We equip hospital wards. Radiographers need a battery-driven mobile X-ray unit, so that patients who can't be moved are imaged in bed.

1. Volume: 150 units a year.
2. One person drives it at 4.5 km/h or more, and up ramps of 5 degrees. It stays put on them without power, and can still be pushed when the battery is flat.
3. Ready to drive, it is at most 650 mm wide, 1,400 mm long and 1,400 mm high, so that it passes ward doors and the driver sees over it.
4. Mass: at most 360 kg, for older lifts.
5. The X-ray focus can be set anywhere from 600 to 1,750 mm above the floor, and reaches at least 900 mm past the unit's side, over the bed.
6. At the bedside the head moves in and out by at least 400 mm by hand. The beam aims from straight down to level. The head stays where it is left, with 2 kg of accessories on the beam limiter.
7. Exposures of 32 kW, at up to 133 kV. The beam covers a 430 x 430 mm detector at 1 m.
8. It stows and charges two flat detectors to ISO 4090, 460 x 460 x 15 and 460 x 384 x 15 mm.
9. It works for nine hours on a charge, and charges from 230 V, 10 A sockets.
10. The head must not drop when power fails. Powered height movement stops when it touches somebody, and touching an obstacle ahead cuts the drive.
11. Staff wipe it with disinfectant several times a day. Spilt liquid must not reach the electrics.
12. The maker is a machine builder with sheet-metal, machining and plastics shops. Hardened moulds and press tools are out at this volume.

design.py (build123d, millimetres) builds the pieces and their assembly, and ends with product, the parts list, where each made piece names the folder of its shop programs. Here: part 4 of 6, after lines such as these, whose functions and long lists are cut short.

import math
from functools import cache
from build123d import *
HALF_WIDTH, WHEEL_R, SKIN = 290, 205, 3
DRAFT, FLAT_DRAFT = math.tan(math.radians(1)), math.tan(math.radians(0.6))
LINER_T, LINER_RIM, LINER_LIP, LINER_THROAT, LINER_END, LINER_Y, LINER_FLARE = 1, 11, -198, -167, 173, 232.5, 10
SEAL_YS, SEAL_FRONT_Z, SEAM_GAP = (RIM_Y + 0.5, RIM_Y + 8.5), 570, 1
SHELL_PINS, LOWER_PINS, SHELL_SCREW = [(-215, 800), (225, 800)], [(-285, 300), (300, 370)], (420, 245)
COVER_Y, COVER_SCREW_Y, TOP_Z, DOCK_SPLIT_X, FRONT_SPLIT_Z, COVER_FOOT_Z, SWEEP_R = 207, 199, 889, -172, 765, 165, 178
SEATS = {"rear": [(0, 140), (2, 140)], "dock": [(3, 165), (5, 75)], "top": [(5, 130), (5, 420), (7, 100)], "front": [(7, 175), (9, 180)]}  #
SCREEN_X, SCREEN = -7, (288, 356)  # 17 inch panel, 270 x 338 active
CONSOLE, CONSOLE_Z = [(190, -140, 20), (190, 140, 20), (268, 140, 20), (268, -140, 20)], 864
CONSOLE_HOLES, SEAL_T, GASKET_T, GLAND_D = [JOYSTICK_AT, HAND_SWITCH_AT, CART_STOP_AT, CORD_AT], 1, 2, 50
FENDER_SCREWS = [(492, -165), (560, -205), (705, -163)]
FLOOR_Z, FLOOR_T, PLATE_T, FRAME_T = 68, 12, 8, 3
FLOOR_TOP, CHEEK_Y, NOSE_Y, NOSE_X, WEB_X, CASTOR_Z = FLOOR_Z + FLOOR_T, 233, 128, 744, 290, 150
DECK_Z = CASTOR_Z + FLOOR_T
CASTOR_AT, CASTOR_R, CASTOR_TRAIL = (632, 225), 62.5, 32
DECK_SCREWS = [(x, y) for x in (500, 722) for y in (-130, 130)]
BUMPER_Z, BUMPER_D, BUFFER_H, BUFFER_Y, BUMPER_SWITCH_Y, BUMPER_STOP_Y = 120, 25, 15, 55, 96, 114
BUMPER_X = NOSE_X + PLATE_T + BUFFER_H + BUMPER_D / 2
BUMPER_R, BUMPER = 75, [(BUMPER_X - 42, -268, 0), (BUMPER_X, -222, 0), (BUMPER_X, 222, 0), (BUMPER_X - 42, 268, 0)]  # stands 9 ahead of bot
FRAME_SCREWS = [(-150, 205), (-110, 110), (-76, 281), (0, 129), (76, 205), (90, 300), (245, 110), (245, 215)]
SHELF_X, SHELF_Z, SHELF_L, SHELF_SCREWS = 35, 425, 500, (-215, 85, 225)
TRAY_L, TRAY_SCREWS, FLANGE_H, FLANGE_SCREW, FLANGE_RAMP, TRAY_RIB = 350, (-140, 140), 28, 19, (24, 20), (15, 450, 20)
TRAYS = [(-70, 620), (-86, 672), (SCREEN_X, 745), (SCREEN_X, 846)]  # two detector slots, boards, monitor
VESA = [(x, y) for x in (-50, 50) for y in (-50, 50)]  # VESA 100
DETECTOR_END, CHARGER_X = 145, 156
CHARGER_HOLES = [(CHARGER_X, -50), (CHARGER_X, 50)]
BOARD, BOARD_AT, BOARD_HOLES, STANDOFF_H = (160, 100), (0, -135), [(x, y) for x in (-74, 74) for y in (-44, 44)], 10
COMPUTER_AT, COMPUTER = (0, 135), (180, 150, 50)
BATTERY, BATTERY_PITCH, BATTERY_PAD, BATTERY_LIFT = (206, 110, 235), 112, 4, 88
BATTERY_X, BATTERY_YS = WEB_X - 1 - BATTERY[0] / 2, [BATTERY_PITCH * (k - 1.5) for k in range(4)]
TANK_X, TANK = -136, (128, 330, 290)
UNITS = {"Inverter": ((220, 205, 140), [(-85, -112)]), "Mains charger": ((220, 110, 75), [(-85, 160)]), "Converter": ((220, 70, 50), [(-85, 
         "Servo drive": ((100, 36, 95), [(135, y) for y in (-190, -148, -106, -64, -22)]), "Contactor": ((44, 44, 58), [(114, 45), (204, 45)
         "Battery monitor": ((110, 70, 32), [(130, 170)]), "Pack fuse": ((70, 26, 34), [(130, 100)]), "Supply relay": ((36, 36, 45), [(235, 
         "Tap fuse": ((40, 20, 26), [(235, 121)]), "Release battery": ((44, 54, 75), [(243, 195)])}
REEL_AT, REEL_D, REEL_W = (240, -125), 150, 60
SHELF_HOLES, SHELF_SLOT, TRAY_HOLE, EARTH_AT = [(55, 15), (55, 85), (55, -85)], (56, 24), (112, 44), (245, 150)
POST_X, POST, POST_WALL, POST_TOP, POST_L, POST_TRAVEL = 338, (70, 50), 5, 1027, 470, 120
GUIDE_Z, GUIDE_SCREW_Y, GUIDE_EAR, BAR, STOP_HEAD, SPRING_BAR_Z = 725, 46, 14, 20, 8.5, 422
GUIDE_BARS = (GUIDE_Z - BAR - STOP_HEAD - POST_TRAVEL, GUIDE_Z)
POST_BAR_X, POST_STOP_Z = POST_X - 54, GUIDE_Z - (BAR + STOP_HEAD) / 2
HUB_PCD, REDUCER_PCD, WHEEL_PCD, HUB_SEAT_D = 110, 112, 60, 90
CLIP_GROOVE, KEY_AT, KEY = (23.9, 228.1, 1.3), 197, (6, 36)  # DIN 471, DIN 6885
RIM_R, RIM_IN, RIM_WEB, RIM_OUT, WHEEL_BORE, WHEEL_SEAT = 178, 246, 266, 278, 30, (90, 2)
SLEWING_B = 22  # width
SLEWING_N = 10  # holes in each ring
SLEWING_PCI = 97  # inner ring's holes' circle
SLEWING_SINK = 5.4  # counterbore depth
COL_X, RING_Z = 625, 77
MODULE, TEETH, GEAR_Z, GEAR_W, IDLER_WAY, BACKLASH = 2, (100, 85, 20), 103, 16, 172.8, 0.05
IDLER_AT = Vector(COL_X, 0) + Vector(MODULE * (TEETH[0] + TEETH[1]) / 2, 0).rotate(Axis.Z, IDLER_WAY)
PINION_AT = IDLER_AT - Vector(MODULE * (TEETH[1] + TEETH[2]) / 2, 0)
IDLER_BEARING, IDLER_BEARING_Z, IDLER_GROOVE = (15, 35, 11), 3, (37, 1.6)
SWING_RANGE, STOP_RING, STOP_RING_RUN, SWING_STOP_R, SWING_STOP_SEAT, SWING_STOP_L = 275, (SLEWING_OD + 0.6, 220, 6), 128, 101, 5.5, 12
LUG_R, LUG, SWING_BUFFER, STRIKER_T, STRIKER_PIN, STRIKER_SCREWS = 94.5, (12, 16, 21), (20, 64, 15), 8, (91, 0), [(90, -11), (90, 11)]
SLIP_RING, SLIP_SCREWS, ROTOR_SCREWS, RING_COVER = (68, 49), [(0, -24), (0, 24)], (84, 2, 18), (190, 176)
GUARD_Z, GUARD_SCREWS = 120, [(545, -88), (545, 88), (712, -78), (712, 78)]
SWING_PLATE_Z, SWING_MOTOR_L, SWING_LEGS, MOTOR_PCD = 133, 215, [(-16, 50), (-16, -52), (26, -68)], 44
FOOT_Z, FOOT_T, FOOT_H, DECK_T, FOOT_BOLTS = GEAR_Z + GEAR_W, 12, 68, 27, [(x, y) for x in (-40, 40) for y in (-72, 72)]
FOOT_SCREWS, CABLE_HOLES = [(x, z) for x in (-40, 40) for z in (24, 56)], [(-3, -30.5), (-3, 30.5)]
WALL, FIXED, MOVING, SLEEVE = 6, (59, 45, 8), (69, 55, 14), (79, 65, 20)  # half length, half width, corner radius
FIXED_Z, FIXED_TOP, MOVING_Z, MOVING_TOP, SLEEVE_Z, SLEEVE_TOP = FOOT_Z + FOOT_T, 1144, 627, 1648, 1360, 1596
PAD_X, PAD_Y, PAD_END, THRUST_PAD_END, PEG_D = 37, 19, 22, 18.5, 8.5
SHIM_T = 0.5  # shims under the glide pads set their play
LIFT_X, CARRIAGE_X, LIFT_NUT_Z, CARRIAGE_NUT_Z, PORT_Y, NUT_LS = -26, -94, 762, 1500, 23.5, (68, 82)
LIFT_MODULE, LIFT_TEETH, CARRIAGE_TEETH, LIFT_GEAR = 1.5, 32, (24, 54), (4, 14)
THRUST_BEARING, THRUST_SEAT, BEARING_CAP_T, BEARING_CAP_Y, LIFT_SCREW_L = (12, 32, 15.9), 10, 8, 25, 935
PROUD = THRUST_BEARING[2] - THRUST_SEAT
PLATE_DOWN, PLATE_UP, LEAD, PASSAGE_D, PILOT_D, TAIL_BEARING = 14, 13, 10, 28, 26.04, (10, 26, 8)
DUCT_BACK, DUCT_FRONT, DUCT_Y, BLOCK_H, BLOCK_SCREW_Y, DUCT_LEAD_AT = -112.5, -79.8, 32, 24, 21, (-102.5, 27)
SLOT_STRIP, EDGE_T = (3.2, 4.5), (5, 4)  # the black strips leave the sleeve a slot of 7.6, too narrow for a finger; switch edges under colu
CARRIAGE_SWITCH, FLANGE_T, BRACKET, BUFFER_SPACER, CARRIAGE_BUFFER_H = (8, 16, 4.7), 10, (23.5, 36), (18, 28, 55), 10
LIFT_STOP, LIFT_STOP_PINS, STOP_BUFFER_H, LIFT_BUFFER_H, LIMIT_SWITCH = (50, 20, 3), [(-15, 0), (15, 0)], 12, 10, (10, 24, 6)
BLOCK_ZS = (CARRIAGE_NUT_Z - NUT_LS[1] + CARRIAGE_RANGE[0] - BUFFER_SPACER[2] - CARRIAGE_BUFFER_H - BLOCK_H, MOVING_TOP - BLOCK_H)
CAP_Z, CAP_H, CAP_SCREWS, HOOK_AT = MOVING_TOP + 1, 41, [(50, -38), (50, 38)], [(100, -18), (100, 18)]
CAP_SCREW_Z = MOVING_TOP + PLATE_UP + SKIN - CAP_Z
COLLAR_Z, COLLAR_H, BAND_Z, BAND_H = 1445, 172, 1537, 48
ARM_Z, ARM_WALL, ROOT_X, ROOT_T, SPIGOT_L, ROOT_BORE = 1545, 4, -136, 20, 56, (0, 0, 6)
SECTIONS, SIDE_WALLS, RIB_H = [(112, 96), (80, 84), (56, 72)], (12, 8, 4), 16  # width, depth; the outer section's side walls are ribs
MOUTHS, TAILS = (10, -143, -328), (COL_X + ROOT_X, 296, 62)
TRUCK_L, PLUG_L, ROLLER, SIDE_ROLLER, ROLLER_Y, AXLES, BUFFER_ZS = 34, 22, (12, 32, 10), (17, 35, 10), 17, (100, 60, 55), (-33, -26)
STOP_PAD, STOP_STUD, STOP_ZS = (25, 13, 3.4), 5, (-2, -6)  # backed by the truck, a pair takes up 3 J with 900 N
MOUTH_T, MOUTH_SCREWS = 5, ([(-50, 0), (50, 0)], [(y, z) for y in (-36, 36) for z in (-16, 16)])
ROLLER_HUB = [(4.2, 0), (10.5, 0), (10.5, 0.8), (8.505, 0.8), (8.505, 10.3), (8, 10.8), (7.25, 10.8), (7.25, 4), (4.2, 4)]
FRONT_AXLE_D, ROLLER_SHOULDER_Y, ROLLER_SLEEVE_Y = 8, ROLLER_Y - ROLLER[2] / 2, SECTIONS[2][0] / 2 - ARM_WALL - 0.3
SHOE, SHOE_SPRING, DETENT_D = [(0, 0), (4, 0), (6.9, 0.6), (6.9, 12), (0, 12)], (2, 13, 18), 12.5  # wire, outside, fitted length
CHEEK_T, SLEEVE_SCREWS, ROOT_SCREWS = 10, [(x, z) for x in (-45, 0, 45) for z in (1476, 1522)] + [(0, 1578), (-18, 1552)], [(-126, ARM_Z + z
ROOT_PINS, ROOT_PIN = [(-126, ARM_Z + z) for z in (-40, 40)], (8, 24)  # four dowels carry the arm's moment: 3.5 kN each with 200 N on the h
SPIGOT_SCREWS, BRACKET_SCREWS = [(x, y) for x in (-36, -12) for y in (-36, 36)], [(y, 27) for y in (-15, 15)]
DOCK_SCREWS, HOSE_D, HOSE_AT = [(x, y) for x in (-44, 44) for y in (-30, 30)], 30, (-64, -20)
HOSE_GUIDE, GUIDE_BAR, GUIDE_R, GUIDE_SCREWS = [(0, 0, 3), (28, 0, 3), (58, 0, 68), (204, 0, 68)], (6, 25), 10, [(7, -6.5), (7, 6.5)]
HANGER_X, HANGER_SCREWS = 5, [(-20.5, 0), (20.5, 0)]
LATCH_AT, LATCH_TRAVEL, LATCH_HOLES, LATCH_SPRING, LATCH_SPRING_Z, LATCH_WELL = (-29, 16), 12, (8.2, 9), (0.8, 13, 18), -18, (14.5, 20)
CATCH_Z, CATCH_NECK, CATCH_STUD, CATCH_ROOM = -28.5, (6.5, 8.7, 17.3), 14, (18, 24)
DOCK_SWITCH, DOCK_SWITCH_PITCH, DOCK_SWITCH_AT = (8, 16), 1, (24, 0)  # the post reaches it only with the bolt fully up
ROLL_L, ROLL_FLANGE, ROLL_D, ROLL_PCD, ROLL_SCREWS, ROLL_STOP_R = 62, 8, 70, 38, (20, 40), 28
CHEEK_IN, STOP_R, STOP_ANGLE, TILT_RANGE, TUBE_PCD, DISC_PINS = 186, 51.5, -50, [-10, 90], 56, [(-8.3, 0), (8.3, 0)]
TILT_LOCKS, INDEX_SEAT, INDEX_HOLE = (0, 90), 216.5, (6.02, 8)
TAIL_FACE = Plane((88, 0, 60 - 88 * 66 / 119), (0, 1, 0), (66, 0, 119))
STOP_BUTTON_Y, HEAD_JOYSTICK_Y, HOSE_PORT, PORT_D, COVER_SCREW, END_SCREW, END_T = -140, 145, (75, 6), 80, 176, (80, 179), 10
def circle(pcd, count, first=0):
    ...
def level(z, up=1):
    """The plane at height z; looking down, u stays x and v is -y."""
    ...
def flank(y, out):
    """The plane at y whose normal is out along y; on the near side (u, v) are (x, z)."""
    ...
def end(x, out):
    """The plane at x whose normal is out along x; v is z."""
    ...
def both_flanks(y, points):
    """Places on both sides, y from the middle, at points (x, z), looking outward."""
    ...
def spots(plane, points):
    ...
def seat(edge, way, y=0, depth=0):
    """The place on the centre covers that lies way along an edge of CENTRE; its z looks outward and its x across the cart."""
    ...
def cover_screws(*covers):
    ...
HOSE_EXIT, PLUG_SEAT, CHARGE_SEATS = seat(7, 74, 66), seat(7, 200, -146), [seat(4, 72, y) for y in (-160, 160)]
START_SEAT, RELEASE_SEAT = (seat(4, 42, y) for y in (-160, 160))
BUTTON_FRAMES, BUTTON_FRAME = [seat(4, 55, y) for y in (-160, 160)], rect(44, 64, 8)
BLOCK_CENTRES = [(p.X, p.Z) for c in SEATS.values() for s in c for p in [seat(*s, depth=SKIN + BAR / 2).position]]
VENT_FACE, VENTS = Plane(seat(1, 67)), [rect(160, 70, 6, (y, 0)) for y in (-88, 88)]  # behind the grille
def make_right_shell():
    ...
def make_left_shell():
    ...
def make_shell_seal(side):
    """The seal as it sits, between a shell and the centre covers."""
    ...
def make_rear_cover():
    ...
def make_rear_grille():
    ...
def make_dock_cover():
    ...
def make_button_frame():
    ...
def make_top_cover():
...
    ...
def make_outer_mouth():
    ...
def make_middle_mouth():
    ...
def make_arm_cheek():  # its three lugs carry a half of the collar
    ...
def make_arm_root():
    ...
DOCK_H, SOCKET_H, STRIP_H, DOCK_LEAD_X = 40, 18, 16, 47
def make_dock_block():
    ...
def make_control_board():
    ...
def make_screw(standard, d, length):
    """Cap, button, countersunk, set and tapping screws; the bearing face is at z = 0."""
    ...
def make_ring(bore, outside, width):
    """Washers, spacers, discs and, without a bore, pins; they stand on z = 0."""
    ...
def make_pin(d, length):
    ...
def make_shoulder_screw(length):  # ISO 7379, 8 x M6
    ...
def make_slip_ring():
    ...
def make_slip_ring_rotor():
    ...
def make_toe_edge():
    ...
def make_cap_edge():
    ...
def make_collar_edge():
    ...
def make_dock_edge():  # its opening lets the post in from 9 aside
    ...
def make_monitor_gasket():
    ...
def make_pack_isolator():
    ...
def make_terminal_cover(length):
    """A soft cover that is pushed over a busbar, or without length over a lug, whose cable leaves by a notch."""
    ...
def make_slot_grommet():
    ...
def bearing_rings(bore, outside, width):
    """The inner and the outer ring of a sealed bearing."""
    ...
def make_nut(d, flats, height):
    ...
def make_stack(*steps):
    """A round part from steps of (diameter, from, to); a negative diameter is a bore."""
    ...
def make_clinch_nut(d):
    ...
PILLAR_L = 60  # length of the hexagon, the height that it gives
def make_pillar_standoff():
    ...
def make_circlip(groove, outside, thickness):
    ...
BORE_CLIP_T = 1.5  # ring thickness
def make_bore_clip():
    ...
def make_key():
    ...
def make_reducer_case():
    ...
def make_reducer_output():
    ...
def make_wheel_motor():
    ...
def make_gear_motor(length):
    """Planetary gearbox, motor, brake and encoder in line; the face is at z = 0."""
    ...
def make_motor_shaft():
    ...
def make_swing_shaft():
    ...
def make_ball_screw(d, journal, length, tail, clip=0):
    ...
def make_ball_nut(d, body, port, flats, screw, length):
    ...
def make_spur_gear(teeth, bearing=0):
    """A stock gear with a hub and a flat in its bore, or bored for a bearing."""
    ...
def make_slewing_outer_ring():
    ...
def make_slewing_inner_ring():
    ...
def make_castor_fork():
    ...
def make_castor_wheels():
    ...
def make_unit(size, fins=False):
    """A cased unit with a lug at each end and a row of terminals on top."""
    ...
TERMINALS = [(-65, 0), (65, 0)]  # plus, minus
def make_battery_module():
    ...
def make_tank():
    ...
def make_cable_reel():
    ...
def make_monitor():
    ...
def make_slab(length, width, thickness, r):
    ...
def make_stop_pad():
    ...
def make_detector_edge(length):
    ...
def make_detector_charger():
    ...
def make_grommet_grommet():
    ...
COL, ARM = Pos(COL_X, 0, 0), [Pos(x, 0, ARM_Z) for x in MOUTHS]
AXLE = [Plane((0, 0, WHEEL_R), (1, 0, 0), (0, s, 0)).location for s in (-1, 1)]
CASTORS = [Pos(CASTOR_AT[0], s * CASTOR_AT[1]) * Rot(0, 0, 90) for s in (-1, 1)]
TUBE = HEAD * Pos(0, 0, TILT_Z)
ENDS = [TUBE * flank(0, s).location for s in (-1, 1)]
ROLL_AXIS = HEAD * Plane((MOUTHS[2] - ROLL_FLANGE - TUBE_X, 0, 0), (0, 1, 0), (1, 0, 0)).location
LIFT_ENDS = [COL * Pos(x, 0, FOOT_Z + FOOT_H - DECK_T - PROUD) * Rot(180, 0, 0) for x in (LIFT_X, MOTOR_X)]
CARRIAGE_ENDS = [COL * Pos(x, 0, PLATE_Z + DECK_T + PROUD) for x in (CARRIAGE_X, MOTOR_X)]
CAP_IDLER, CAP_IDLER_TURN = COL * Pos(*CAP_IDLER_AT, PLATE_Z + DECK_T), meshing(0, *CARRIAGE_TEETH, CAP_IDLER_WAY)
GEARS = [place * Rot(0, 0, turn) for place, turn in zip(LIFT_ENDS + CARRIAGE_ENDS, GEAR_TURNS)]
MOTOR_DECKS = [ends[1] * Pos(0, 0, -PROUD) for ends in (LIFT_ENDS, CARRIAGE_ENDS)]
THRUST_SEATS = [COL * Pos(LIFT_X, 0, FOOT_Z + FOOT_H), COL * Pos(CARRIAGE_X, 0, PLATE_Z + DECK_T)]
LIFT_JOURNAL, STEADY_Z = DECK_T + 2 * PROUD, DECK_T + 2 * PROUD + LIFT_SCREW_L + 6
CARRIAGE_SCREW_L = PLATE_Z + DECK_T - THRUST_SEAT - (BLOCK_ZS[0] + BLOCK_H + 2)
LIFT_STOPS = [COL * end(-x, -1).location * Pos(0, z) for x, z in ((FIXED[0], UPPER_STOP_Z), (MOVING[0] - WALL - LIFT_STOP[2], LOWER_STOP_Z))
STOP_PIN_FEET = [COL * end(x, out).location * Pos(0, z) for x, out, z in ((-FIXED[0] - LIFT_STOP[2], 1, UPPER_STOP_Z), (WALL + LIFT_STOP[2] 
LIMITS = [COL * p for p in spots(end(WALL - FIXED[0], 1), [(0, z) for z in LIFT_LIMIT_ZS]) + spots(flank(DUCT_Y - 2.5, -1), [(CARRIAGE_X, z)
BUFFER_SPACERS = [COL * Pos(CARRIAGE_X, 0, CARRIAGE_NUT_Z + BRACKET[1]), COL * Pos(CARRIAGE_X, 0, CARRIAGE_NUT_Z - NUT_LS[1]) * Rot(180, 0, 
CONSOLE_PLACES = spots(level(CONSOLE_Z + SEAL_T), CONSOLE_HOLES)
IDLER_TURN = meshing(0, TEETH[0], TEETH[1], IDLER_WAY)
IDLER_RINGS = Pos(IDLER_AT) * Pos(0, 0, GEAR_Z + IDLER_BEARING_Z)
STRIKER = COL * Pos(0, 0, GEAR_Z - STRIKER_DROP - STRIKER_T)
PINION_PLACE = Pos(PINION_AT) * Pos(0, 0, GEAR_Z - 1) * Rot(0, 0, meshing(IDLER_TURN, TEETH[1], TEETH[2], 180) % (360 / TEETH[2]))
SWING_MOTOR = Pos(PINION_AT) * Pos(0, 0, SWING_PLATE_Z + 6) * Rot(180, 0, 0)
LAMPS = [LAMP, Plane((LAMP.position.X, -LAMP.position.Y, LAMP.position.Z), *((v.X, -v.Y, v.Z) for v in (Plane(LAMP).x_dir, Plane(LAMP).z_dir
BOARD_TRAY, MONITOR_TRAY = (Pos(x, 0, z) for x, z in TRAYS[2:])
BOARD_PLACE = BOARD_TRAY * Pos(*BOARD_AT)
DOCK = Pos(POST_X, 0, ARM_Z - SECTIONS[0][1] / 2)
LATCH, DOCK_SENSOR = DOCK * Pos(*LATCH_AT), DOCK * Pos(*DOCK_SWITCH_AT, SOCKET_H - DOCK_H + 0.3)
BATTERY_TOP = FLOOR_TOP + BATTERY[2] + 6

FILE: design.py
LINKS = [(BATTERY_X + TERMINALS[k % 2][0], (BATTERY_YS[k] + BATTERY_YS[k + 1]) / 2) for k in range(3)]
BUSBARS = [Pos(x, y, BATTERY_TOP) * Rot(0, 0, 90) for x, y in LINKS[::2]]
BAYS = [Pos(x, 0, z) for x, z in TRAYS[:2]]

BAY_FLOORS, CHARGER_SCREWS = [bay * Pos(0, 0, LINER_T) for bay in BAYS], [p for bay in BAYS for p in spots(bay, CHARGER_HOLES)]
FRONT_SEAM = seat(7, 0, depth=SKIN / 2).position, seat(7, 100, depth=SKIN / 2).position
SEAMS = [Pos(DOCK_SPLIT_X - SEAM_GAP / 2, 0, TOP_Z - SKIN / 2) * Rot(0, 90, 0), Pos(Axis(FRONT_SEAM[0], FRONT_SEAM[1] - FRONT_SEAM[0]).intersect(level(FRONT_SPLIT_Z - SEAM_GAP / 2)))]
POLES = [(BATTERY_X + TERMINALS[1][0], y) for y in BATTERY_YS[::3]]
PILLARS = [Pos(x, s * y, DECK_Z) * Rot(180, 0, 0) for s in (1, -1) for x, y in FENDER_SCREWS]
PAD_PLACES = [COL * p for p in [q * Rot(180, 0, 0) for q in side_pads(FIXED, FIXED_TOP - PAD_END)] + side_pads(MOVING, MOVING_Z + PAD_END, WALL) + [q for z in SLEEVE_PADS for q in side_pads(SLEEVE, z, WALL) + face_pads(SLEEVE, z, WALL)]]
THRUST_PAD_PLACES = [COL * p for p in [q * Rot(180, 0, 0) for q in face_pads(FIXED, FIXED_TOP - THRUST_PAD_END)] + face_pads(MOVING, MOVING_Z + THRUST_PAD_END, WALL)]
SHELL_BLOCKS = [Plane((SHELL_SCREW[0], s * SHELL_SCREW[1], DECK_Z), (0, s, 0), (0, 0, -1)).location for s in (-1, 1)]
MOTOR_SCREWS = [deck * p for deck in MOTOR_DECKS for p in spots(Plane.XY, circle(MOTOR_PCD, 4, 45))]
ROLLER_HUBS = both_flanks(SECTIONS[1][0] / 2, [(FRONT_XS[0], ARM_Z - axle_z(0, SIDE_ROLLER))])
AXLE_ATS = [(TRUCK_XS[0], ARM_Z + axle_z(0)), (TRUCK_XS[1], ARM_Z + axle_z(1)), (FRONT_XS[1], ARM_Z - axle_z(1))]
AXLE_PLACES = [flank(length / 2, -1).location * Pos(*at) for length, at in zip(AXLES, AXLE_ATS)]
SHOES = [Pos(TRUCK_XS[k], 0, ARM_Z + ARM_WALL - SECTIONS[k][1] / 2) for k in (0, 1)]
GUIDE_FOOT = ARM[1] * Pos(0, 0, SECTIONS[1][1] / 2)
HANGER = GUIDE_FOOT * Pos(HANGER_X - MOUTHS[1], 0, HOSE_GUIDE[-1][2] - GUIDE_BAR[0] / 2)
ROLL_REAR = ROLL_AXIS * Pos(0, 0, ROLL_L + ROLL_FLANGE)
TILT_PINS = [frame * Rot(0, 0, s * STOP_ANGLE) for frame, s in zip(ENDS, (1, -1))]
INDEX = TILT_PINS[1] * Pos(STOP_R, 0, INDEX_SEAT)
COUNT, PLACES, FASTENERS = {}, {}, {}


def uprights(y, thickness):
    """A plate drawn in x and z, on the near and the far side, its outer face y from the middle."""
    return [Plane.XZ.offset(y - thickness).location, Plane.XZ.offset(-y).location]


def within(frames, places):
    return [frame * place for frame in (frames if isinstance(frames, list) else [frames]) for place in places]


def lifted(places, z):
    return [place * Pos(0, 0, z) for place in places]


def behind(places):
    """The same places on the far face of a tray."""
    return [place * Rot(180, 0, 0) for place in lifted(places, -FRAME_T)]


def on_nose(y, ahead=0):
    return spots(end(NOSE_X + PLATE_T + ahead, 1), [(-y, BUMPER_Z), (y, BUMPER_Z)])


def pins(points):
    return [Plane((x, s * CHEEK_Y, z), (-s, 0, 0), (0, s, 0)).location for s in (-1, 1) for x, z in points]


def on_ends(z, point):
    """The same point (x, z) on both ends of the tube."""
    return [frame * Pos(point[0], s * point[1], z) for frame, s in zip(ENDS, (1, -1))]


def copies(name, piece, places):
    COUNT[name] = len(places)
    PLACES.update({f"{name}-{k + 1}": place for k, place in enumerate(places)})
    return [place * piece for place in places]


def screws(name, size, places, locked=False):
    standard, thread = size.split()
    d, length = (float(v) for v in thread.lstrip("M").split("x"))
    FASTENERS[name] = {"bought": size + " with locking patch" * locked, "finish": "zinc steel"}
    return copies(name, make_screw(standard, d, length), places)


if __name__ == "__main__":
    assembly = Compound(children=[
        Pos(0, 0, FLOOR_Z) * make_floor_plate(),  # Floor plate-1
        *copies("Chassis cheek", make_chassis_cheek(), uprights(CHEEK_Y, PLATE_T)),  # Chassis cheek
        *copies("Chassis web", make_chassis_web(), [Plane.YZ.offset(x).location for x in (WEB_X, 2 * BATTERY_X - WEB_X - PLATE_T)]),  # Chassis web
        *copies("Nose cheek", make_nose_cheek(), [flank(PLATE_T - NOSE_Y, -1).location, Pos(0, 0, FLOOR_TOP + CASTOR_Z) * flank(NOSE_Y - PLATE_T, 1).location]),  # Nose cheek
        Plane.YZ.offset(NOSE_X).location * make_nose_plate(),  # Nose plate-1
        *copies("Castor arm", make_castor_arm(), [Pos(0, 0, DECK_Z) * Rot(180, 0, 0), Pos(0, 0, CASTOR_Z)]),  # Castor arm
        *copies("Castor stem", make_stack((20, CASTOR_Z - 22, CASTOR_Z - 6), (40, CASTOR_Z - 6, CASTOR_Z), (12, CASTOR_Z, DECK_Z + 16)), CASTORS),  # Castor stem
        *copies("Castor fork", make_castor_fork(), CASTORS),  # Castor fork
        *copies("Castor wheels", make_castor_wheels(), within(CASTORS, [Pos(CASTOR_TRAIL, 0, CASTOR_R) * Rot(90, 0, 0)])),  # Castor wheels
        *copies("Castor nut", make_nut(12, 18, 10.8), lifted(CASTORS, DECK_Z)),  # Castor nut
        *copies("Bumper buffer", make_stack((20, 0, BUFFER_H), (6, -8, 0), (-6, BUFFER_H - 7, BUFFER_H)), on_nose(BUFFER_Y)),  # Bumper buffer
        Pos(0, 0, BUMPER_Z) * make_bumper(),  # Bumper-1
        *screws("Bumper screw", "ISO7380 M6x10", spots(end(BUMPER_X - 9.05, 1), [(-BUFFER_Y, BUMPER_Z), (BUFFER_Y, BUMPER_Z)]), locked=True),  # Bumper screw
        *copies("Bumper plug", make_stack((BUMPER_D - 3.91, -12, 0), (BUMPER_D, 0, 3)), [Plane(Vector(a) + (0, 0, BUMPER_Z), z_dir=Vector(a) - Vector(b)).location for a, b in (BUMPER[:2], BUMPER[:1:-1])]),  # Bumper plug
        *copies("Bumper switch", make_stack((12, -16, 0), (17, 0, 4), (12, 4, 8), (6, 8, 14)), on_nose(BUMPER_SWITCH_Y)),  # Bumper switch
        *copies("Bumper stop washer", make_ring(8.4, 16, 1.6), on_nose(BUMPER_STOP_Y)),  # Bumper stop washer
        *screws("Bumper stop", "ISO4762 M8x10", on_nose(BUMPER_STOP_Y, 1.6), locked=True),  # Bumper stop
        *copies("Hub housing", make_hub_housing(), AXLE),  # Hub housing
        *screws("Hub screw", "ISO4762 M8x20", within(AXLE, spots(level(CHEEK_Y), circle(HUB_PCD, 4, 45))), locked=True),  # Hub screw
        *copies("Hub bearing inner", bearing_rings(25, 52, 20.6)[0], lifted(AXLE, 229.4)),  # Hub bearing inner
        *copies("Hub bearing outer", bearing_rings(25, 52, 20.6)[1], lifted(AXLE, 229.4)),  # Hub bearing outer
        *copies("Hub shaft", make_hub_shaft(), AXLE),  # Hub shaft
        *copies("Hub circlip", make_circlip(CLIP_GROOVE[0], 31, 1.2), lifted(AXLE, 228.2)),  # Hub circlip
        *copies("Hub key", make_key(), AXLE),  # Hub key
        *copies("Reducer", make_reducer_case(), AXLE),  # Reducer
        *copies("Reducer output", make_reducer_output(), AXLE),  # Reducer output
        *copies("Reducer input", make_stack((15.9, 154, 160.2), (70, 160.2, 168.5)), AXLE),  # Reducer input
        *screws("Reducer screw", "ISO4762 M6x25", within(AXLE, spots(level(199, -1), circle(REDUCER_PCD, 4))), locked=True),  # Reducer screw
        *copies("Wheel motor", make_wheel_motor(), AXLE),  # Wheel motor
        *copies("Wheel motor rotor", make_stack((10, 40, 154), (47, 92, 144)), AXLE),  # Wheel motor rotor
        *copies("Wheel brake", make_stack((87, 46, 82), (-10.2, 46, 82), (-64, 76, 82)), AXLE),  # Wheel brake
        *copies("Wheel brake disc", make_ring(10, 62, 5.5), lifted(AXLE, 76.2)),  # Wheel brake disc
        *copies("Wheel encoder", make_stack((46, 31, 46), (-11, 39, 46)), AXLE),  # Wheel encoder
        *copies("Wheel", make_wheel(), AXLE),  # Wheel
        *copies("Tyre", make_tyre(), AXLE),  # Tyre
        *screws("Wheel screw", "ISO7380 M8x20", within(AXLE, spots(level(RIM_OUT), circle(WHEEL_PCD, 4))), locked=True),  # Wheel screw
        *copies("Wheel cap", make_wheel_cap(), within(AXLE, [Rot(0, 0, 13)])),  # Wheel cap
        COL * Pos(0, 0, RING_Z) * Rot(0, 0, 18) * make_slewing_outer_ring(),  # Slewing ring outer-1
        COL * Pos(0, 0, RING_Z) * make_slewing_inner_ring(),  # Slewing ring inner-1
        *screws("Ring screw", "ISO4762 M5x25", spots(level(RING_Z + SLEWING_B - SLEWING_SINK), RING_SCREWS), locked=True),  # Ring screw
        COL * Pos(0, 0, GEAR_Z) * make_turntable(),  # Turntable-1
        *screws("Turntable screw", "ISO4762 M5x25", within(COL, spots(level(FOOT_Z - 6), circle(SLEWING_PCI, SLEWING_N))), locked=True),  # Turntable screw
        STRIKER * make_swing_striker(),  # Swing striker-1
        STRIKER * Pos(*STRIKER_PIN) * make_pin(6, 24),  # Swing pin-1
        *screws("Striker screw", "ISO7380 M6x25", within(COL, spots(level(FOOT_Z), STRIKER_SCREWS)), locked=True),  # Striker screw
        COL * Pos(0, 0, FLOOR_TOP) * make_stop_ring(),  # Stop ring-1
        COL * Pos(-LUG_R, 0, FLOOR_TOP) * end(-LUG[0] / 2, 1).location * make_stop_lug(),  # Stop lug-1
        COL * Pos(-LUG_R, 0, FLOOR_TOP + STOP_RING[2]) * make_swing_buffer(),  # Swing buffer-1
        COL * Pos(SWING_STOP_R, 0, FLOOR_TOP + SWING_STOP_L - SWING_STOP_SEAT) * make_shoulder_screw(SWING_STOP_L),  # Swing stop screw-1
        COL * Pos(0, 0, FLOOR_Z) * make_slip_ring(),  # Slip ring-1
        COL * Pos(0, 0, FOOT_Z) * make_slip_ring_rotor(),  # Slip ring rotor-1
        *screws("Rotor screw", "ISO7380 M4x10", within(COL, spots(level(FOOT_Z + 4), circle(*ROTOR_SCREWS))), locked=True),  # Rotor screw
        COL * Pos(0, 0, FLOOR_Z - 2) * make_ring_cover(),  # Ring cover-1
        *screws("Ring cover screw", "ISO7380 M4x10", within(COL, spots(level(FLOOR_Z - 2, -1), circle(RING_COVER[1], 4, 45) + SLIP_SCREWS))),  # Ring cover screw
        Pos(IDLER_AT) * Pos(0, 0, FLOOR_TOP) * make_idler_stud(),  # Idler stud-1
        Pos(IDLER_AT) * Pos(0, 0, GEAR_Z) * Rot(0, 0, IDLER_TURN) * make_idler_gear(),  # Idler gear-1
        IDLER_RINGS * bearing_rings(*IDLER_BEARING)[0],  # Idler bearing inner-1
        IDLER_RINGS * bearing_rings(*IDLER_BEARING)[1],  # Idler bearing outer-1
        IDLER_RINGS * Pos(0, 0, -BORE_CLIP_T) * make_bore_clip(),  # Idler circlip-1
        IDLER_RINGS * Pos(0, 0, IDLER_BEARING[2]) * make_ring(8.4, 21, 4),  # Idler washer-1
        *screws("Idler screw", "ISO4762 M8x55", [IDLER_RINGS * Pos(0, 0, IDLER_BEARING[2] + 4)], locked=True),  # Idler screw
        SWING_MOTOR * make_gear_motor(SWING_MOTOR_L),  # Swing motor-1
        PINION_PLACE * Pos(0, 0, SWING_PLATE_Z + 7 - GEAR_Z) * Rot(180, 0, 0) * make_swing_shaft(),  # Swing motor shaft-1
        PINION_PLACE * make_pinion(),  # Pinion-1
        *screws("Pinion screw", "ISO4026 M5x6", [PINION_PLACE * end(13.5, 1).location * Pos(0, 23.5)], locked=True),  # Pinion screw
        Pos(PINION_AT) * Pos(0, 0, SWING_PLATE_Z) * make_swing_plate(),  # Swing plate-1
        *screws("Swing motor screw", "ISO4762 M5x16", within(SWING_MOTOR, spots(level(6), circle(MOTOR_PCD, 4, 45))), locked=True),  # Swing motor screw
        *copies("Swing spacer", make_ring(6.4, 14, SWING_PLATE_Z - FLOOR_TOP), spots(level(FLOOR_TOP), LEG_SCREWS)),  # Swing spacer
        *screws("Swing plate screw", "ISO4762 M6x70", spots(level(SWING_PLATE_Z + 6), LEG_SCREWS), locked=True),  # Swing plate screw
        *copies("Guard spacer", make_ring(6.4, 12, GUARD_Z - FLOOR_TOP), spots(level(FLOOR_TOP), GUARD_SCREWS)),  # Guard spacer
        Pos(0, 0, GUARD_Z) * make_gear_guard(),  # Gear guard-1
        *screws("Guard screw", "ISO4762 M6x50", spots(level(GUARD_Z + 2), GUARD_SCREWS)),  # Guard screw
        Pos(0, 0, DECK_Z) * make_deck_plate(),  # Deck plate-1
        *screws("Deck screw", "ISO7380 M4x10", spots(level(DECK_Z + 2), DECK_SCREWS)),  # Deck screw
        *copies("Battery module", make_battery_module(), [Pos(BATTERY_X, y, FLOOR_TOP) * Rot(0, 0, 180 * k) for k, y in enumerate(BATTERY_YS)]),  # Battery module
        Pos(BATTERY_X, 0, FLOOR_TOP + BATTERY[2]) * make_slab(BAR, 440, BATTERY_PAD, 0),  # Battery pad-1
        *copies("Busbar", make_busbar(), BUSBARS),  # Busbar
        *copies("Busbar cover", make_terminal_cover(BATTERY_PITCH), BUSBARS),  # Busbar cover
        Pos(*LINKS[1], BATTERY_TOP) * make_pack_isolator(),  # Pack isolator-1
        *copies("Lug cover", make_terminal_cover(0), spots(level(BATTERY_TOP), POLES)),  # Lug cover
        *copies("Cable lug", make_ring(6.4, 20, 3), spots(level(BATTERY_TOP), POLES)),  # Cable lug
        *screws("Busbar screw", "ISO7380 M6x12", spots(level(BATTERY_TOP + 3), POLES + [(x, y + v) for x, y in LINKS for v in (-BATTERY_PITCH / 2, BATTERY_PITCH / 2)])),  # Busbar screw
        Pos(TANK_X, 0, FLOOR_TOP) * make_tank(),  # High-voltage tank-1
        *screws("Tank screw", "ISO4762 M8x16", spots(level(FLOOR_TOP + 5), TANK_SCREWS)),  # Tank screw
        *copies("Side frame", make_side_frame(), uprights(CHEEK_Y + FRAME_T, FRAME_T)),  # Side frame
        *screws("Frame screw", "ISO7380 M5x10", both_flanks(CHEEK_Y + FRAME_T, FRAME_SCREWS)),  # Frame screw
        Pos(SHELF_X, 0, SHELF_Z) * make_shelf(),  # Shelf-1
        *copies("Tray", make_tray(), [Pos(x, 0, z) for x, z in TRAYS]),  # Tray
        *copies("Shelf nut", make_clinch_nut(5), behind(both_flanks(CHEEK_Y, FLANGE_SCREWS[:3]) + spots(level(SHELF_Z), UNIT_SCREWS + [EARTH_AT]))),  # Shelf nut
        *copies("Tray nut", make_clinch_nut(5), behind([p for k in range(4) for p in both_flanks(CHEEK_Y, FLANGE_SCREWS[3 + 2 * k:5 + 2 * k])] + CHARGER_SCREWS + spots(BOARD_TRAY, ears(COMPUTER, COMPUTER_AT)))),  # Tray nut
        *copies("Board nut", make_clinch_nut(3), behind(spots(BOARD_PLACE, BOARD_HOLES))),  # Board nut
        *screws("Tray screw", "ISO7380 M5x8", both_flanks(CHEEK_Y + FRAME_T, FLANGE_SCREWS)),  # Tray screw
        *copies("Inverter", make_unit(UNITS["Inverter"][0], True), spots(level(SHELF_Z), UNITS["Inverter"][1])),  # Inverter
        *copies("Mains charger", make_unit(UNITS["Mains charger"][0], True), spots(level(SHELF_Z), UNITS["Mains charger"][1])),  # Mains charger
        *copies("Converter", make_unit(UNITS["Converter"][0], True), spots(level(SHELF_Z), UNITS["Converter"][1])),  # Converter
        *copies("Servo drive", make_unit(UNITS["Servo drive"][0]), spots(level(SHELF_Z), UNITS["Servo drive"][1])),  # Servo drive
        *copies("Contactor", make_unit(UNITS["Contactor"][0]), spots(level(SHELF_Z), UNITS["Contactor"][1])),  # Contactor
        *copies("Battery monitor", make_unit(UNITS["Battery monitor"][0]), spots(level(SHELF_Z), UNITS["Battery monitor"][1])),  # Battery monitor
        *copies("Pack fuse", make_unit(UNITS["Pack fuse"][0]), spots(level(SHELF_Z), UNITS["Pack fuse"][1])),  # Pack fuse
        *copies("Supply relay", make_unit(UNITS["Supply relay"][0]), spots(level(SHELF_Z), UNITS["Supply relay"][1])),  # Supply relay
        *copies("Tap fuse", make_unit(UNITS["Tap fuse"][0]), spots(level(SHELF_Z), UNITS["Tap fuse"][1])),  # Tap fuse
        *copies("Release battery", make_unit(UNITS["Release battery"][0]), spots(level(SHELF_Z), UNITS["Release battery"][1])),  # Release battery
        Pos(*REEL_AT, SHELF_Z) * make_cable_reel(),  # Cable reel-1
        *screws("Unit screw", "ISO4762 M5x8", spots(level(SHELF_Z + 3), UNIT_SCREWS)),  # Unit screw
        Pos(*EARTH_AT, SHELF_Z) * make_ring(5.3, 10, 3),  # Earth lug-1
        *screws("Earth screw", "ISO4762 M5x8", [Pos(*EARTH_AT, SHELF_Z + 3)]),  # Earth screw
        *copies("Slot grommet", make_slot_grommet(), spots(level(SHELF_Z), SHELF_HOLES)),  # Slot grommet
        MONITOR_TRAY * Pos(TRAY_HOLE[0], 0) * make_stack((48, -4.5, -FRAME_T), (TRAY_HOLE[1], -FRAME_T, 0), (48, 0, 1.5), (-40, -4.5, 1.5)),  # Tray grommet-1
        *copies("Bay liner", make_bay_liner(), BAYS),  # Bay liner
        *copies("Detector charger", make_detector_charger(), within(BAY_FLOORS, [Pos(CHARGER_X, 0)])),  # Detector charger
        *screws("Charger screw", "ISO4762 M5x16", lifted(CHARGER_SCREWS, LINER_T + 9)),  # Charger screw
        BAY_FLOORS[0] * Pos(DETECTOR_END - 230, 0) * make_slab(444, 444, 15, 4),  # Large detector-1
        BAY_FLOORS[0] * Pos(DETECTOR_END - 230, 0) * make_detector_edge(460),  # Large detector edge-1
        BAY_FLOORS[1] * Pos(DETECTOR_END - 192, 0) * make_slab(368, 444, 15, 4),  # Small detector-1
        BAY_FLOORS[1] * Pos(DETECTOR_END - 192, 0) * make_detector_edge(384),  # Small detector edge-1
        BOARD_TRAY * Pos(*COMPUTER_AT) * make_unit(COMPUTER, True),  # Computer-1
        *screws("Computer screw", "ISO4762 M5x8", within(BOARD_TRAY, spots(level(3), ears(COMPUTER, COMPUTER_AT)))),  # Computer screw
        BOARD_PLACE * Pos(0, 0, STANDOFF_H) * make_control_board(),  # Control board-1
        *copies("Board spacer", make_ring(3.2, 6, STANDOFF_H), spots(BOARD_PLACE, BOARD_HOLES)),  # Board spacer
        *screws("Board screw", "ISO4762 M3x16", spots(BOARD_PLACE * Pos(0, 0, STANDOFF_H + 1.6), BOARD_HOLES)),  # Board screw
        MONITOR_TRAY * make_monitor(),  # Monitor-1
        Pos(SCREEN_X, 0, TOP_Z - 2) * make_slab(*SCREEN, 2, 6),  # Monitor glass-1
        Pos(SCREEN_X, 0, TOP_Z - SKIN - GASKET_T) * make_monitor_gasket(),  # Monitor gasket-1
        *copies("Tray rib", make_tray_rib(), [MONITOR_TRAY * Pos(x, 0, -FRAME_T) for x, _ in VESA[::2]]),  # Tray rib
        *screws("Monitor screw", "ISO7380 M4x30", within(MONITOR_TRAY, spots(level(-FRAME_T - TRAY_RIB[2], -1), VESA))),  # Monitor screw
        *copies("Cross bar", make_cross_bar(), [Pos(x, 0, z) for x, z in BAR_CENTRES]),  # Cross bar
        *screws("Bar screw", "ISO7380 M5x16", both_flanks(CHEEK_Y + FRAME_T, BAR_CENTRES)),  # Bar screw
        *copies("Post guide", make_post_guide(), [Pos(POST_X, 0, z) for z in GUIDE_BARS]),  # Post guide
        *screws("Guide screw", "ISO4762 M5x25", spots(end(POST_BAR_X + BAR / 2 + GUIDE_EAR, 1), [(y, z) for z in GUIDE_BARS for y in (-GUIDE_SCREW_Y, GUIDE_SCREW_Y)])),  # Guide screw
        Pos(POST_X, 0, POST_TOP - POST_L) * make_post(),  # Post-1
        Pos(POST_X, 0, POST_TOP) * make_post_cap(),  # Post cap-1
        *screws("Post stop screw", "ISO4762 M5x6", spots(end(POST_X + POST[0] / 2, 1), [(0, POST_STOP_Z)]), locked=True),  # Post stop screw
        Pos(POST_X, 0, POST_TOP - 22) * make_stack((6, 0, 9), (18, -330, 0), (-8.1, -330, -30)),  # Gas spring-1
        Pos(POST_X, 0, SPRING_BAR_Z + BAR / 2) * make_stack((6, -16, 0), (12, 0, 4), (8, 4, 376)),  # Gas spring rod-1
        *copies("Cover block", make_cover_block(), [seat(*s, y * COVER_SCREW_Y, SKIN) * Rot(0, 0, 90 - 90 * y) for c in SEATS.values() for s in c for y in (-1, 1)] + SHELL_BLOCKS),  # Cover block
        *screws("Block screw", "ISO7380 M5x16", both_flanks(CHEEK_Y + FRAME_T, BLOCK_CENTRES)),  # Block screw
        Location() * make_rear_cover(),  # Rear cover-1
        VENT_FACE.location * make_rear_grille(),  # Rear grille-1
        Location() * make_dock_cover(),  # Dock cover-1
        Location() * make_top_cover(),  # Top cover-1
        Location() * make_post_seal(),  # Post seal-1
        Location() * make_front_cover(),  # Front cover-1
        *copies("Seam seal", make_slab(SKIN, 2 * COVER_Y, SEAM_GAP, 0), SEAMS),  # Seam seal
        *screws("Cover screw", "ISO7380 M5x12", cover_screws(*SEATS)),  # Cover screw
        *copies("Start button", make_stack((19, -25, 0), (24, 0, 3), (17, 3, 12)), [START_SEAT]),  # Start button
        *copies("Release button", make_stack((19, -25, 0), (24, 0, 3), (17, 3, 12)), [RELEASE_SEAT]),  # Release button
        *copies("Start button nut", make_nut(19, 22, 3), lifted([START_SEAT, RELEASE_SEAT], -SKIN - 3)),  # Start button nut
        *copies("Charge light", make_stack((14, -15, 0), (20, 0, 2)), CHARGE_SEATS),  # Charge light
        *copies("Charge light nut", make_nut(14, 17, 3), lifted(CHARGE_SEATS, -SKIN - 3)),  # Charge light nut
        *copies("Button frame", make_button_frame(), BUTTON_FRAMES),  # Button frame
        *copies("Joystick", make_stack((16, -22, 0), (24, 0, 3), (7, 3, 12), (15, 12, 24)), [CONSOLE_PLACES[0], TUBE * TAIL_FACE.location * Pos(HEAD_JOYSTICK_Y, 0)]),  # Joystick
        *copies("Switch holster", make_stack((16, -12, 0), (32, 0, 22), (-26.4, 3, 22)), CONSOLE_PLACES[1:2]),  # Switch holster
        *copies("Exposure switch", make_stack((26, 3, 45), (16, 45, 52)), CONSOLE_PLACES[1:2]),  # Exposure switch
        *copies("Cord grip", make_stack((16, -12, 0), (22, 0, 4), (14, 4, 12), (-4.2, -12, 12)), CONSOLE_PLACES[3:]),  # Cord grip
        *copies("Console seal", make_ring(16, 22, SEAL_T), lifted(CONSOLE_PLACES, -SEAL_T)),  # Console seal
        *copies("Console nut", make_nut(16, 20, 4), spots(level(CONSOLE_Z - SKIN - 4), CONSOLE_HOLES)),  # Console nut
        *copies("Hose gland", make_stack((GLAND_D, -14, 0), (GLAND_D + 6, 0, 4), (44, 4, 14), (-32, -14, 14)), [HOSE_EXIT]),  # Hose gland
        *copies("Hose gland nut", make_nut(GLAND_D, 56, 6), [HOSE_EXIT * Pos(0, 0, -SKIN - 6)]),  # Hose gland nut
        *copies("Plug holder", make_stack((25, -12, 0), (46, 0, 4), (-10, -12, 4)), [PLUG_SEAT]),  # Plug holder
        *copies("Plug holder nut", make_nut(25, 30, 5), [PLUG_SEAT * Pos(0, 0, -SKIN - 5)]),  # Plug holder nut
        *copies("Mains plug", make_stack((10, -12, 4), (26, 4, 16), (37, 16, 44)), [PLUG_SEAT]),  # Mains plug
        *copies("Grommet", make_grommet_grommet(), both_flanks(CHEEK_Y + FRAME_T, SHELL_PINS + LOWER_PINS)),  # Grommet
        Location() * make_right_shell(),  # Right shell-1
        Location() * make_left_shell(),  # Left shell-1
        Location() * make_shell_seal(-1),  # Right shell seal-1
        Location() * make_shell_seal(1),  # Left shell seal-1
        *copies("Shell pin", make_shell_pin(), pins(SHELL_PINS)),  # Shell pin
        *copies("Lower shell pin", make_lower_shell_pin(), pins(LOWER_PINS)),  # Lower shell pin
        *screws("Shell screw", "ISO7380 M5x25", lifted(SHELL_BLOCKS, FLOOR_T)),  # Shell screw
        *copies("Side lens", make_side_lens(), LAMPS),  # Side lens
        *copies("Light board", make_light_board(), lifted(LAMPS, -SKIN - 1.6)),  # Light board
        Location() * make_right_fender(),  # Right fender-1
        Location() * make_left_fender(),  # Left fender-1
        *copies("Fender insert", make_stack((7, -10, 0), (-6, -10, 0)), lifted(PILLARS, -PILLAR_L)),  # Fender insert
        *copies("Fender pillar", make_pillar_standoff(), lifted(PILLARS, -PILLAR_L)),  # Fender pillar
        *screws("Fender screw", "ISO4762 M6x20", lifted(PILLARS, FLOOR_T)),  # Fender screw
        COL * Pos(0, 0, FOOT_Z) * make_foot(),  # Foot-1
        *screws("Foot bolt", "ISO4762 M10x25", within(COL, spots(level(FIXED_Z), FOOT_BOLTS)), locked=True),  # Foot bolt
        COL * make_fixed_section(),  # Fixed section-1
        *screws("Foot screw", "ISO10642 M6x16", within(COL, both_flanks(FIXED[1] - 0.08, [(x, FOOT_Z + z) for x, z in FOOT_SCREWS])), locked=True),  # Foot screw
        *copies("Glide pad", make_glide_pad(), PAD_PLACES),  # Glide pad
        *copies("Pad shim", make_ring(9, 26, SHIM_T), lifted(PAD_PLACES, -SHIM_T)),  # Pad shim
        *copies("Thrust pad", make_thrust_pad(), THRUST_PAD_PLACES),  # Thrust pad

        *copies("Thrust pad shim", make_ring(9, 36, SHIM_T), lifted(THRUST_PAD_PLACES, -SHIM_T)),  # Thrust pad shim
        *copies("Lift motor", make_gear_motor(205), lifted(MOTOR_DECKS, -DECK_T)),  # Lift motor
        *copies("Lift motor shaft", make_motor_shaft(), GEARS[1::2]),  # Lift motor shaft
        *screws("Lift motor screw", "ISO7380 M5x35", MOTOR_SCREWS, locked=True),  # Lift motor screw
        *copies("Lift gear", make_spur_gear(LIFT_TEETH), GEARS[:2]),  # Lift gear
        *copies("Carriage gear", make_spur_gear(CARRIAGE_TEETH[0]), GEARS[2:]),  # Carriage gear
        *copies("Gear washer", make_ring(5.3, 15, 1.2), lifted(GEARS, LIFT_GEAR[1])),  # Gear washer
        *screws("Gear screw", "ISO7380 M5x12", lifted(GEARS, LIFT_GEAR[1] + 1.2), locked=True),  # Gear screw
        CAP_IDLER * Pos(0, 0, PROUD) * Rot(0, 0, CAP_IDLER_TURN) * make_spur_gear(CARRIAGE_TEETH[1], 21.99),  # Cap idler-1
        CAP_IDLER * make_ring(8.2, 12, 10),  # Cap idler spacer-1
        CAP_IDLER * Pos(0, 0, 10) * bearing_rings(8, 22, 7)[0],  # Cap idler bearing inner-1
        CAP_IDLER * Pos(0, 0, 10) * bearing_rings(8, 22, 7)[1],  # Cap idler bearing outer-1
        CAP_IDLER * Pos(0, 0, 17) * make_ring(8.1, 12, 1),  # Cap idler shim-1
        CAP_IDLER * Pos(0, 0, 18) * make_shoulder_screw(20),  # Cap idler screw-1
        *copies("Thrust bearing inner", bearing_rings(*THRUST_BEARING)[0], lifted(THRUST_SEATS, -THRUST_SEAT)),  # Thrust bearing inner
        *copies("Thrust bearing outer", bearing_rings(*THRUST_BEARING)[1], lifted(THRUST_SEATS, -THRUST_SEAT)),  # Thrust bearing outer
        *copies("Bearing cap", make_bearing_cap(), THRUST_SEATS),  # Bearing cap
        *screws("Bearing cap screw", "ISO7380 M5x20", within(THRUST_SEATS, spots(level(BEARING_CAP_T), BEARING_CAP_SCREWS)), locked=True),  # Bearing cap screw
        THRUST_SEATS[0] * Pos(0, 0, BEARING_CAP_T) * make_ring(22, 36, LIFT_BUFFER_H),  # Lift buffer-1
        LIFT_ENDS[0] * Pos(0, 0, THRUST_BEARING[2] - LIFT_JOURNAL) * make_ring(12.2, 17, LIFT_JOURNAL - THRUST_BEARING[2]),  # Bearing spacer-1
        LIFT_ENDS[0] * make_ball_screw(20, LIFT_JOURNAL, LIFT_SCREW_L, 9, 6),  # Lift ball screw-1
        LIFT_ENDS[0] * Pos(0, 0, -STEADY_Z) * make_ring(10, 22, 6),  # Steady bearing-1
        LIFT_ENDS[0] * Pos(0, 0, -STEADY_Z - 1) * make_circlip(9.6, 13.2, 1),  # Steady circlip-1
        COL * Pos(LIFT_X, 0, LIFT_NUT_Z) * make_ball_nut(20, 36, PORT_Y, 38, 6, NUT_LS[0]),  # Lift ball nut-1
        *screws("Lift nut screw", "ISO4762 M6x25", within(COL, spots(level(LIFT_NUT_Z - FLANGE_T, -1), [(LIFT_X, -PORT_Y), (LIFT_X, PORT_Y)])), locked=True),  # Lift nut screw
        COL * Pos(LIFT_X, 0, LIFT_NUT_Z) * make_push_tube(),  # Push tube-1
        *screws("Push tube screw", "ISO4762 M6x35", within(COL, spots(level(PLATE_Z + DECK_T - 7), [(LIFT_X, -PORT_Y), (LIFT_X, PORT_Y)])), locked=True),  # Push tube screw
        COL * make_moving_section(),  # Moving section-1
        *copies("Lift stop", make_lift_stop(), LIFT_STOPS),  # Lift stop
        *copies("Lift stop pin", make_pin(6, 10), within(STOP_PIN_FEET, spots(Plane.XY, LIFT_STOP_PINS))),  # Lift stop pin
        LIFT_STOPS[0] * Pos(0, -(LIFT_STOP[1] + STOP_BUFFER_H) / 2) * make_slab(LIFT_STOP[0], STOP_BUFFER_H, LIFT_STOP[2], 0),  # Lift stop buffer-1
        *copies("Limit switch", make_slab(*LIMIT_SWITCH, 1), LIMITS[:2]),  # Limit switch
        *copies("Carriage switch", make_slab(*CARRIAGE_SWITCH, 1), LIMITS[2:]),  # Carriage switch
        *copies("Slot strip", make_slab(*SLOT_STRIP, CAP_Z - EDGE_T[1] - MOVING_Z, 0), [COL * Pos(-MOVING[0] - SLOT_STRIP[0] / 2, s * (DUCT_Y + 0.5 + SLOT_STRIP[1] / 2), MOVING_Z) for s in (-1, 1)]),  # Slot strip
        COL * Pos(0, 0, MOVING_Z) * make_toe_edge(),  # Toe edge-1
        COL * Pos(0, 0, CAP_Z) * make_cap_edge(),  # Cap edge-1
        COL * Pos(0, 0, PLATE_Z) * make_top_plate(),  # Top plate-1
        *screws("Top plate screw", "ISO10642 M5x16", within(COL, spots(end(MOVING[0] - 0.05, 1), BLOCK_SCREWS[1]))),  # Top plate screw
        *copies("Duct block", make_duct_block(), [COL * Pos(0, 0, z) for z in BLOCK_ZS]),  # Duct block
        *screws("Lower block screw", "ISO4762 M5x40", within(COL, spots(end(DUCT_BACK + 8.5, -1), BLOCK_SCREWS[0]))),  # Lower block screw
        *screws("Upper block screw", "ISO4762 M5x50", within(COL, spots(end(DUCT_BACK + 8.5, -1), BLOCK_SCREWS[1]))),  # Upper block screw
        COL * Pos(CARRIAGE_X, 0, BLOCK_ZS[0] + BLOCK_H - TAIL_BEARING[2]) * bearing_rings(*TAIL_BEARING)[0],  # Tail bearing inner-1
        COL * Pos(CARRIAGE_X, 0, BLOCK_ZS[0] + BLOCK_H - TAIL_BEARING[2]) * bearing_rings(*TAIL_BEARING)[1],  # Tail bearing outer-1
        CARRIAGE_ENDS[0] * make_ball_screw(16, THRUST_BEARING[2], CARRIAGE_SCREW_L, 14),  # Carriage ball screw-1
        COL * Pos(CARRIAGE_X, 0, CARRIAGE_NUT_Z) * make_ball_nut(16, 28, 19, 29.6, 5, NUT_LS[1]),  # Carriage ball nut-1
        *screws("Carriage nut screw", "ISO4762 M5x20", within(COL, spots(level(CARRIAGE_NUT_Z - FLANGE_T, -1), [(CARRIAGE_X, -19), (CARRIAGE_X, 19)])), locked=True),  # Carriage nut screw
        COL * make_duct(),  # Duct-1
        *screws("Duct screw", "ISO7380 M4x10", within(COL, both_flanks(DUCT_Y, DUCT_SCREWS))),  # Duct screw
        COL * Pos(0, 0, CAP_Z) * make_column_cap(),  # Column cap-1
        *screws("Cap screw", "ISO4762 M4x12", within(COL, spots(level(CAP_Z + CAP_SCREW_Z), CAP_SCREWS))),  # Cap screw
        *copies("Apron hook", make_apron_hook(), [COL * Pos(x, y, CAP_Z + CAP_H) * Rot(0, 0, -y / 6) for x, y in HOOK_AT]),  # Apron hook
        COL * make_sleeve(),  # Sleeve-1
        COL * Pos(CARRIAGE_X, 0, CARRIAGE_NUT_Z) * make_nut_bracket(),  # Nut bracket-1
        *copies("Buffer spacer", make_buffer_spacer(), BUFFER_SPACERS),  # Buffer spacer
        *copies("Carriage buffer", make_ring(*BUFFER_SPACER[:2], CARRIAGE_BUFFER_H), lifted(BUFFER_SPACERS, BUFFER_SPACER[2])),  # Carriage buffer
        *screws("Bracket screw", "ISO4762 M6x30", within(COL, spots(end(CARRIAGE_X - 9, -1), [(y, CARRIAGE_NUT_Z + z) for y, z in BRACKET_SCREWS])), locked=True),  # Bracket screw
        *copies("Arm cheek", make_arm_cheek(), within(COL, uprights(SLEEVE[1] + CHEEK_T, CHEEK_T))),  # Arm cheek
        *screws("Cheek screw", "ISO4762 M6x16", within(COL, both_flanks(SLEEVE[1] + CHEEK_T, SLEEVE_SCREWS)), locked=True),  # Cheek screw
        COL * Pos(ROOT_X, 0, ARM_Z) * make_arm_root(),  # Arm root-1
        *screws("Root screw", "ISO7380 M8x25", within(COL, both_flanks(SLEEVE[1] + CHEEK_T, ROOT_SCREWS)), locked=True),  # Root screw
        *copies("Root pin", make_pin(*ROOT_PIN), within(COL, both_flanks(SLEEVE[1] + CHEEK_T - ROOT_PIN[1], ROOT_PINS))),  # Root pin
        COL * make_right_collar(),  # Right collar-1
        COL * make_left_collar(),  # Left collar-1
        *screws("Collar screw", "ISO7380 M4x12", within(COL, collar_screws(-1) + collar_screws(1))),  # Collar screw
        *copies("Collar light", make_collar_light(), [COL * Pos(0, 0, BAND_Z) * Rot(a, 0, 0) for a in (0, 180)]),  # Collar light
        *copies("Collar lens", make_collar_lens(), [COL * Pos(0, 0, BAND_Z) * Rot(a, 0, 0) for a in (0, 180)]),  # Collar lens
        *copies("Collar edge", make_collar_edge(), [COL * Pos(0, 0, COLLAR_Z) * Rot(s * math.degrees(DRAFT), 0, 0) * Pos(0, 0, -EDGE_T[0] / 2) * Rot(a, 0, 0) for s, a in ((-1, 0), (1, 180))]),  # Collar edge
        ARM[0] * make_outer_arm(),  # Outer arm-1
        *screws("Spigot screw", "ISO10642 M5x16", within(COL * Pos(ROOT_X, 0, ARM_Z), above_and_below(SECTIONS[0][1] / 2 - 0.05, SPIGOT_SCREWS)), locked=True),  # Spigot screw
        DOCK * make_dock_block(),  # Dock block-1
        DOCK * Pos(0, 0, -DOCK_H) * make_dock_edge(),  # Dock edge-1
        *screws("Dock screw", "ISO4762 M4x12", within(DOCK, spots(level(-8, -1), DOCK_SCREWS))),  # Dock screw
        LATCH * make_latch_bolt(),  # Latch bolt-1
        LATCH * Pos(0, 0, LATCH_SPRING_Z) * make_latch_spring(),  # Latch spring-1
        DOCK_SENSOR * make_ring(0, *DOCK_SWITCH),  # Dock switch-1
        ARM[1] * make_middle_arm(),  # Middle arm-1
        ARM[2] * make_inner_arm(),  # Inner arm-1
        Pos(TAILS[1], 0, ARM_Z) * make_middle_truck(),  # Middle truck-1
        Pos(TAILS[2], 0, ARM_Z) * make_inner_truck(),  # Inner truck-1
        end(TAILS[2] + TRUCK_L, 1).location * Pos(LATCH_AT[1], ARM_Z + CATCH_Z) * make_latch_catch(),  # Latch catch-1
        *screws("Truck screw", "ISO10642 M4x16", [p for k in (1, 2) for p in both_flanks(SECTIONS[k][0] / 2 - 0.07, [(TAILS[k] - PLUG_L / 2, ARM_Z - 14)])]),  # Truck screw
        AXLE_PLACES[0] * make_pin(ROLLER[0], AXLES[0]),  # Long axle-1
        AXLE_PLACES[1] * make_pin(ROLLER[0], AXLES[1]),  # Short axle-1
        AXLE_PLACES[2] * make_pin(FRONT_AXLE_D, AXLES[2]),  # Front axle-1
        AXLE_PLACES[2] * Pos(0, 0, AXLES[2] / 2) * make_roller_sleeve(),  # Roller sleeve-1
        *copies("Front roller", make_ring(*ROLLER), both_flanks(ROLLER_SHOULDER_Y, AXLE_ATS[2:])),  # Front roller
        *copies("Truck roller", make_ring(*ROLLER), [p for k in (0, 1) for p in both_flanks(AXLES[k] / 2 - ROLLER[2], [AXLE_ATS[k]])]),  # Truck roller
        *copies("Roller hub", make_roller_hub(), ROLLER_HUBS),  # Roller hub
        *copies("Side roller", make_ring(*SIDE_ROLLER), lifted(ROLLER_HUBS, ROLLER_HUB[2][1])),  # Side roller
        *screws("Roller screw", "ISO7380 M8x12", lifted(ROLLER_HUBS, ROLLER_HUB[-1][1]), locked=True),  # Roller screw
        *copies("Brake shoe", make_brake_shoe(), SHOES),  # Brake shoe
        *copies("Shoe spring", make_shoe_spring(), lifted(SHOES, SHOE[-1][1])),  # Shoe spring
        ARM[0] * end(0, -1).location * make_outer_mouth(),  # Outer mouth-1
        ARM[1] * end(0, -1).location * make_middle_mouth(),  # Middle mouth-1
        *screws("Mouth screw", "ISO7380 M4x12", [ARM[k] * p for k in (0, 1) for p in spots(end(-MOUTH_T, -1), MOUTH_SCREWS[k])]),  # Mouth screw
        *screws("Arm stop screw", "ISO4026 M6x10", [p for k in (0, 1) for p in both_flanks(SECTIONS[k][0] / 2 - SIDE_WALLS[k] + 6.5, [(STOP_XS[k], ARM_Z + STOP_ZS[k])])], locked=True),  # Arm stop screw
        *copies("Stop pad", make_stop_pad(), [p for k in (0, 1) for p in both_flanks(SECTIONS[k + 1][0] / 2, [(TAILS[k + 1] - STOP_PAD[0] / 2, ARM_Z + STOP_ZS[k])])]),  # Stop pad
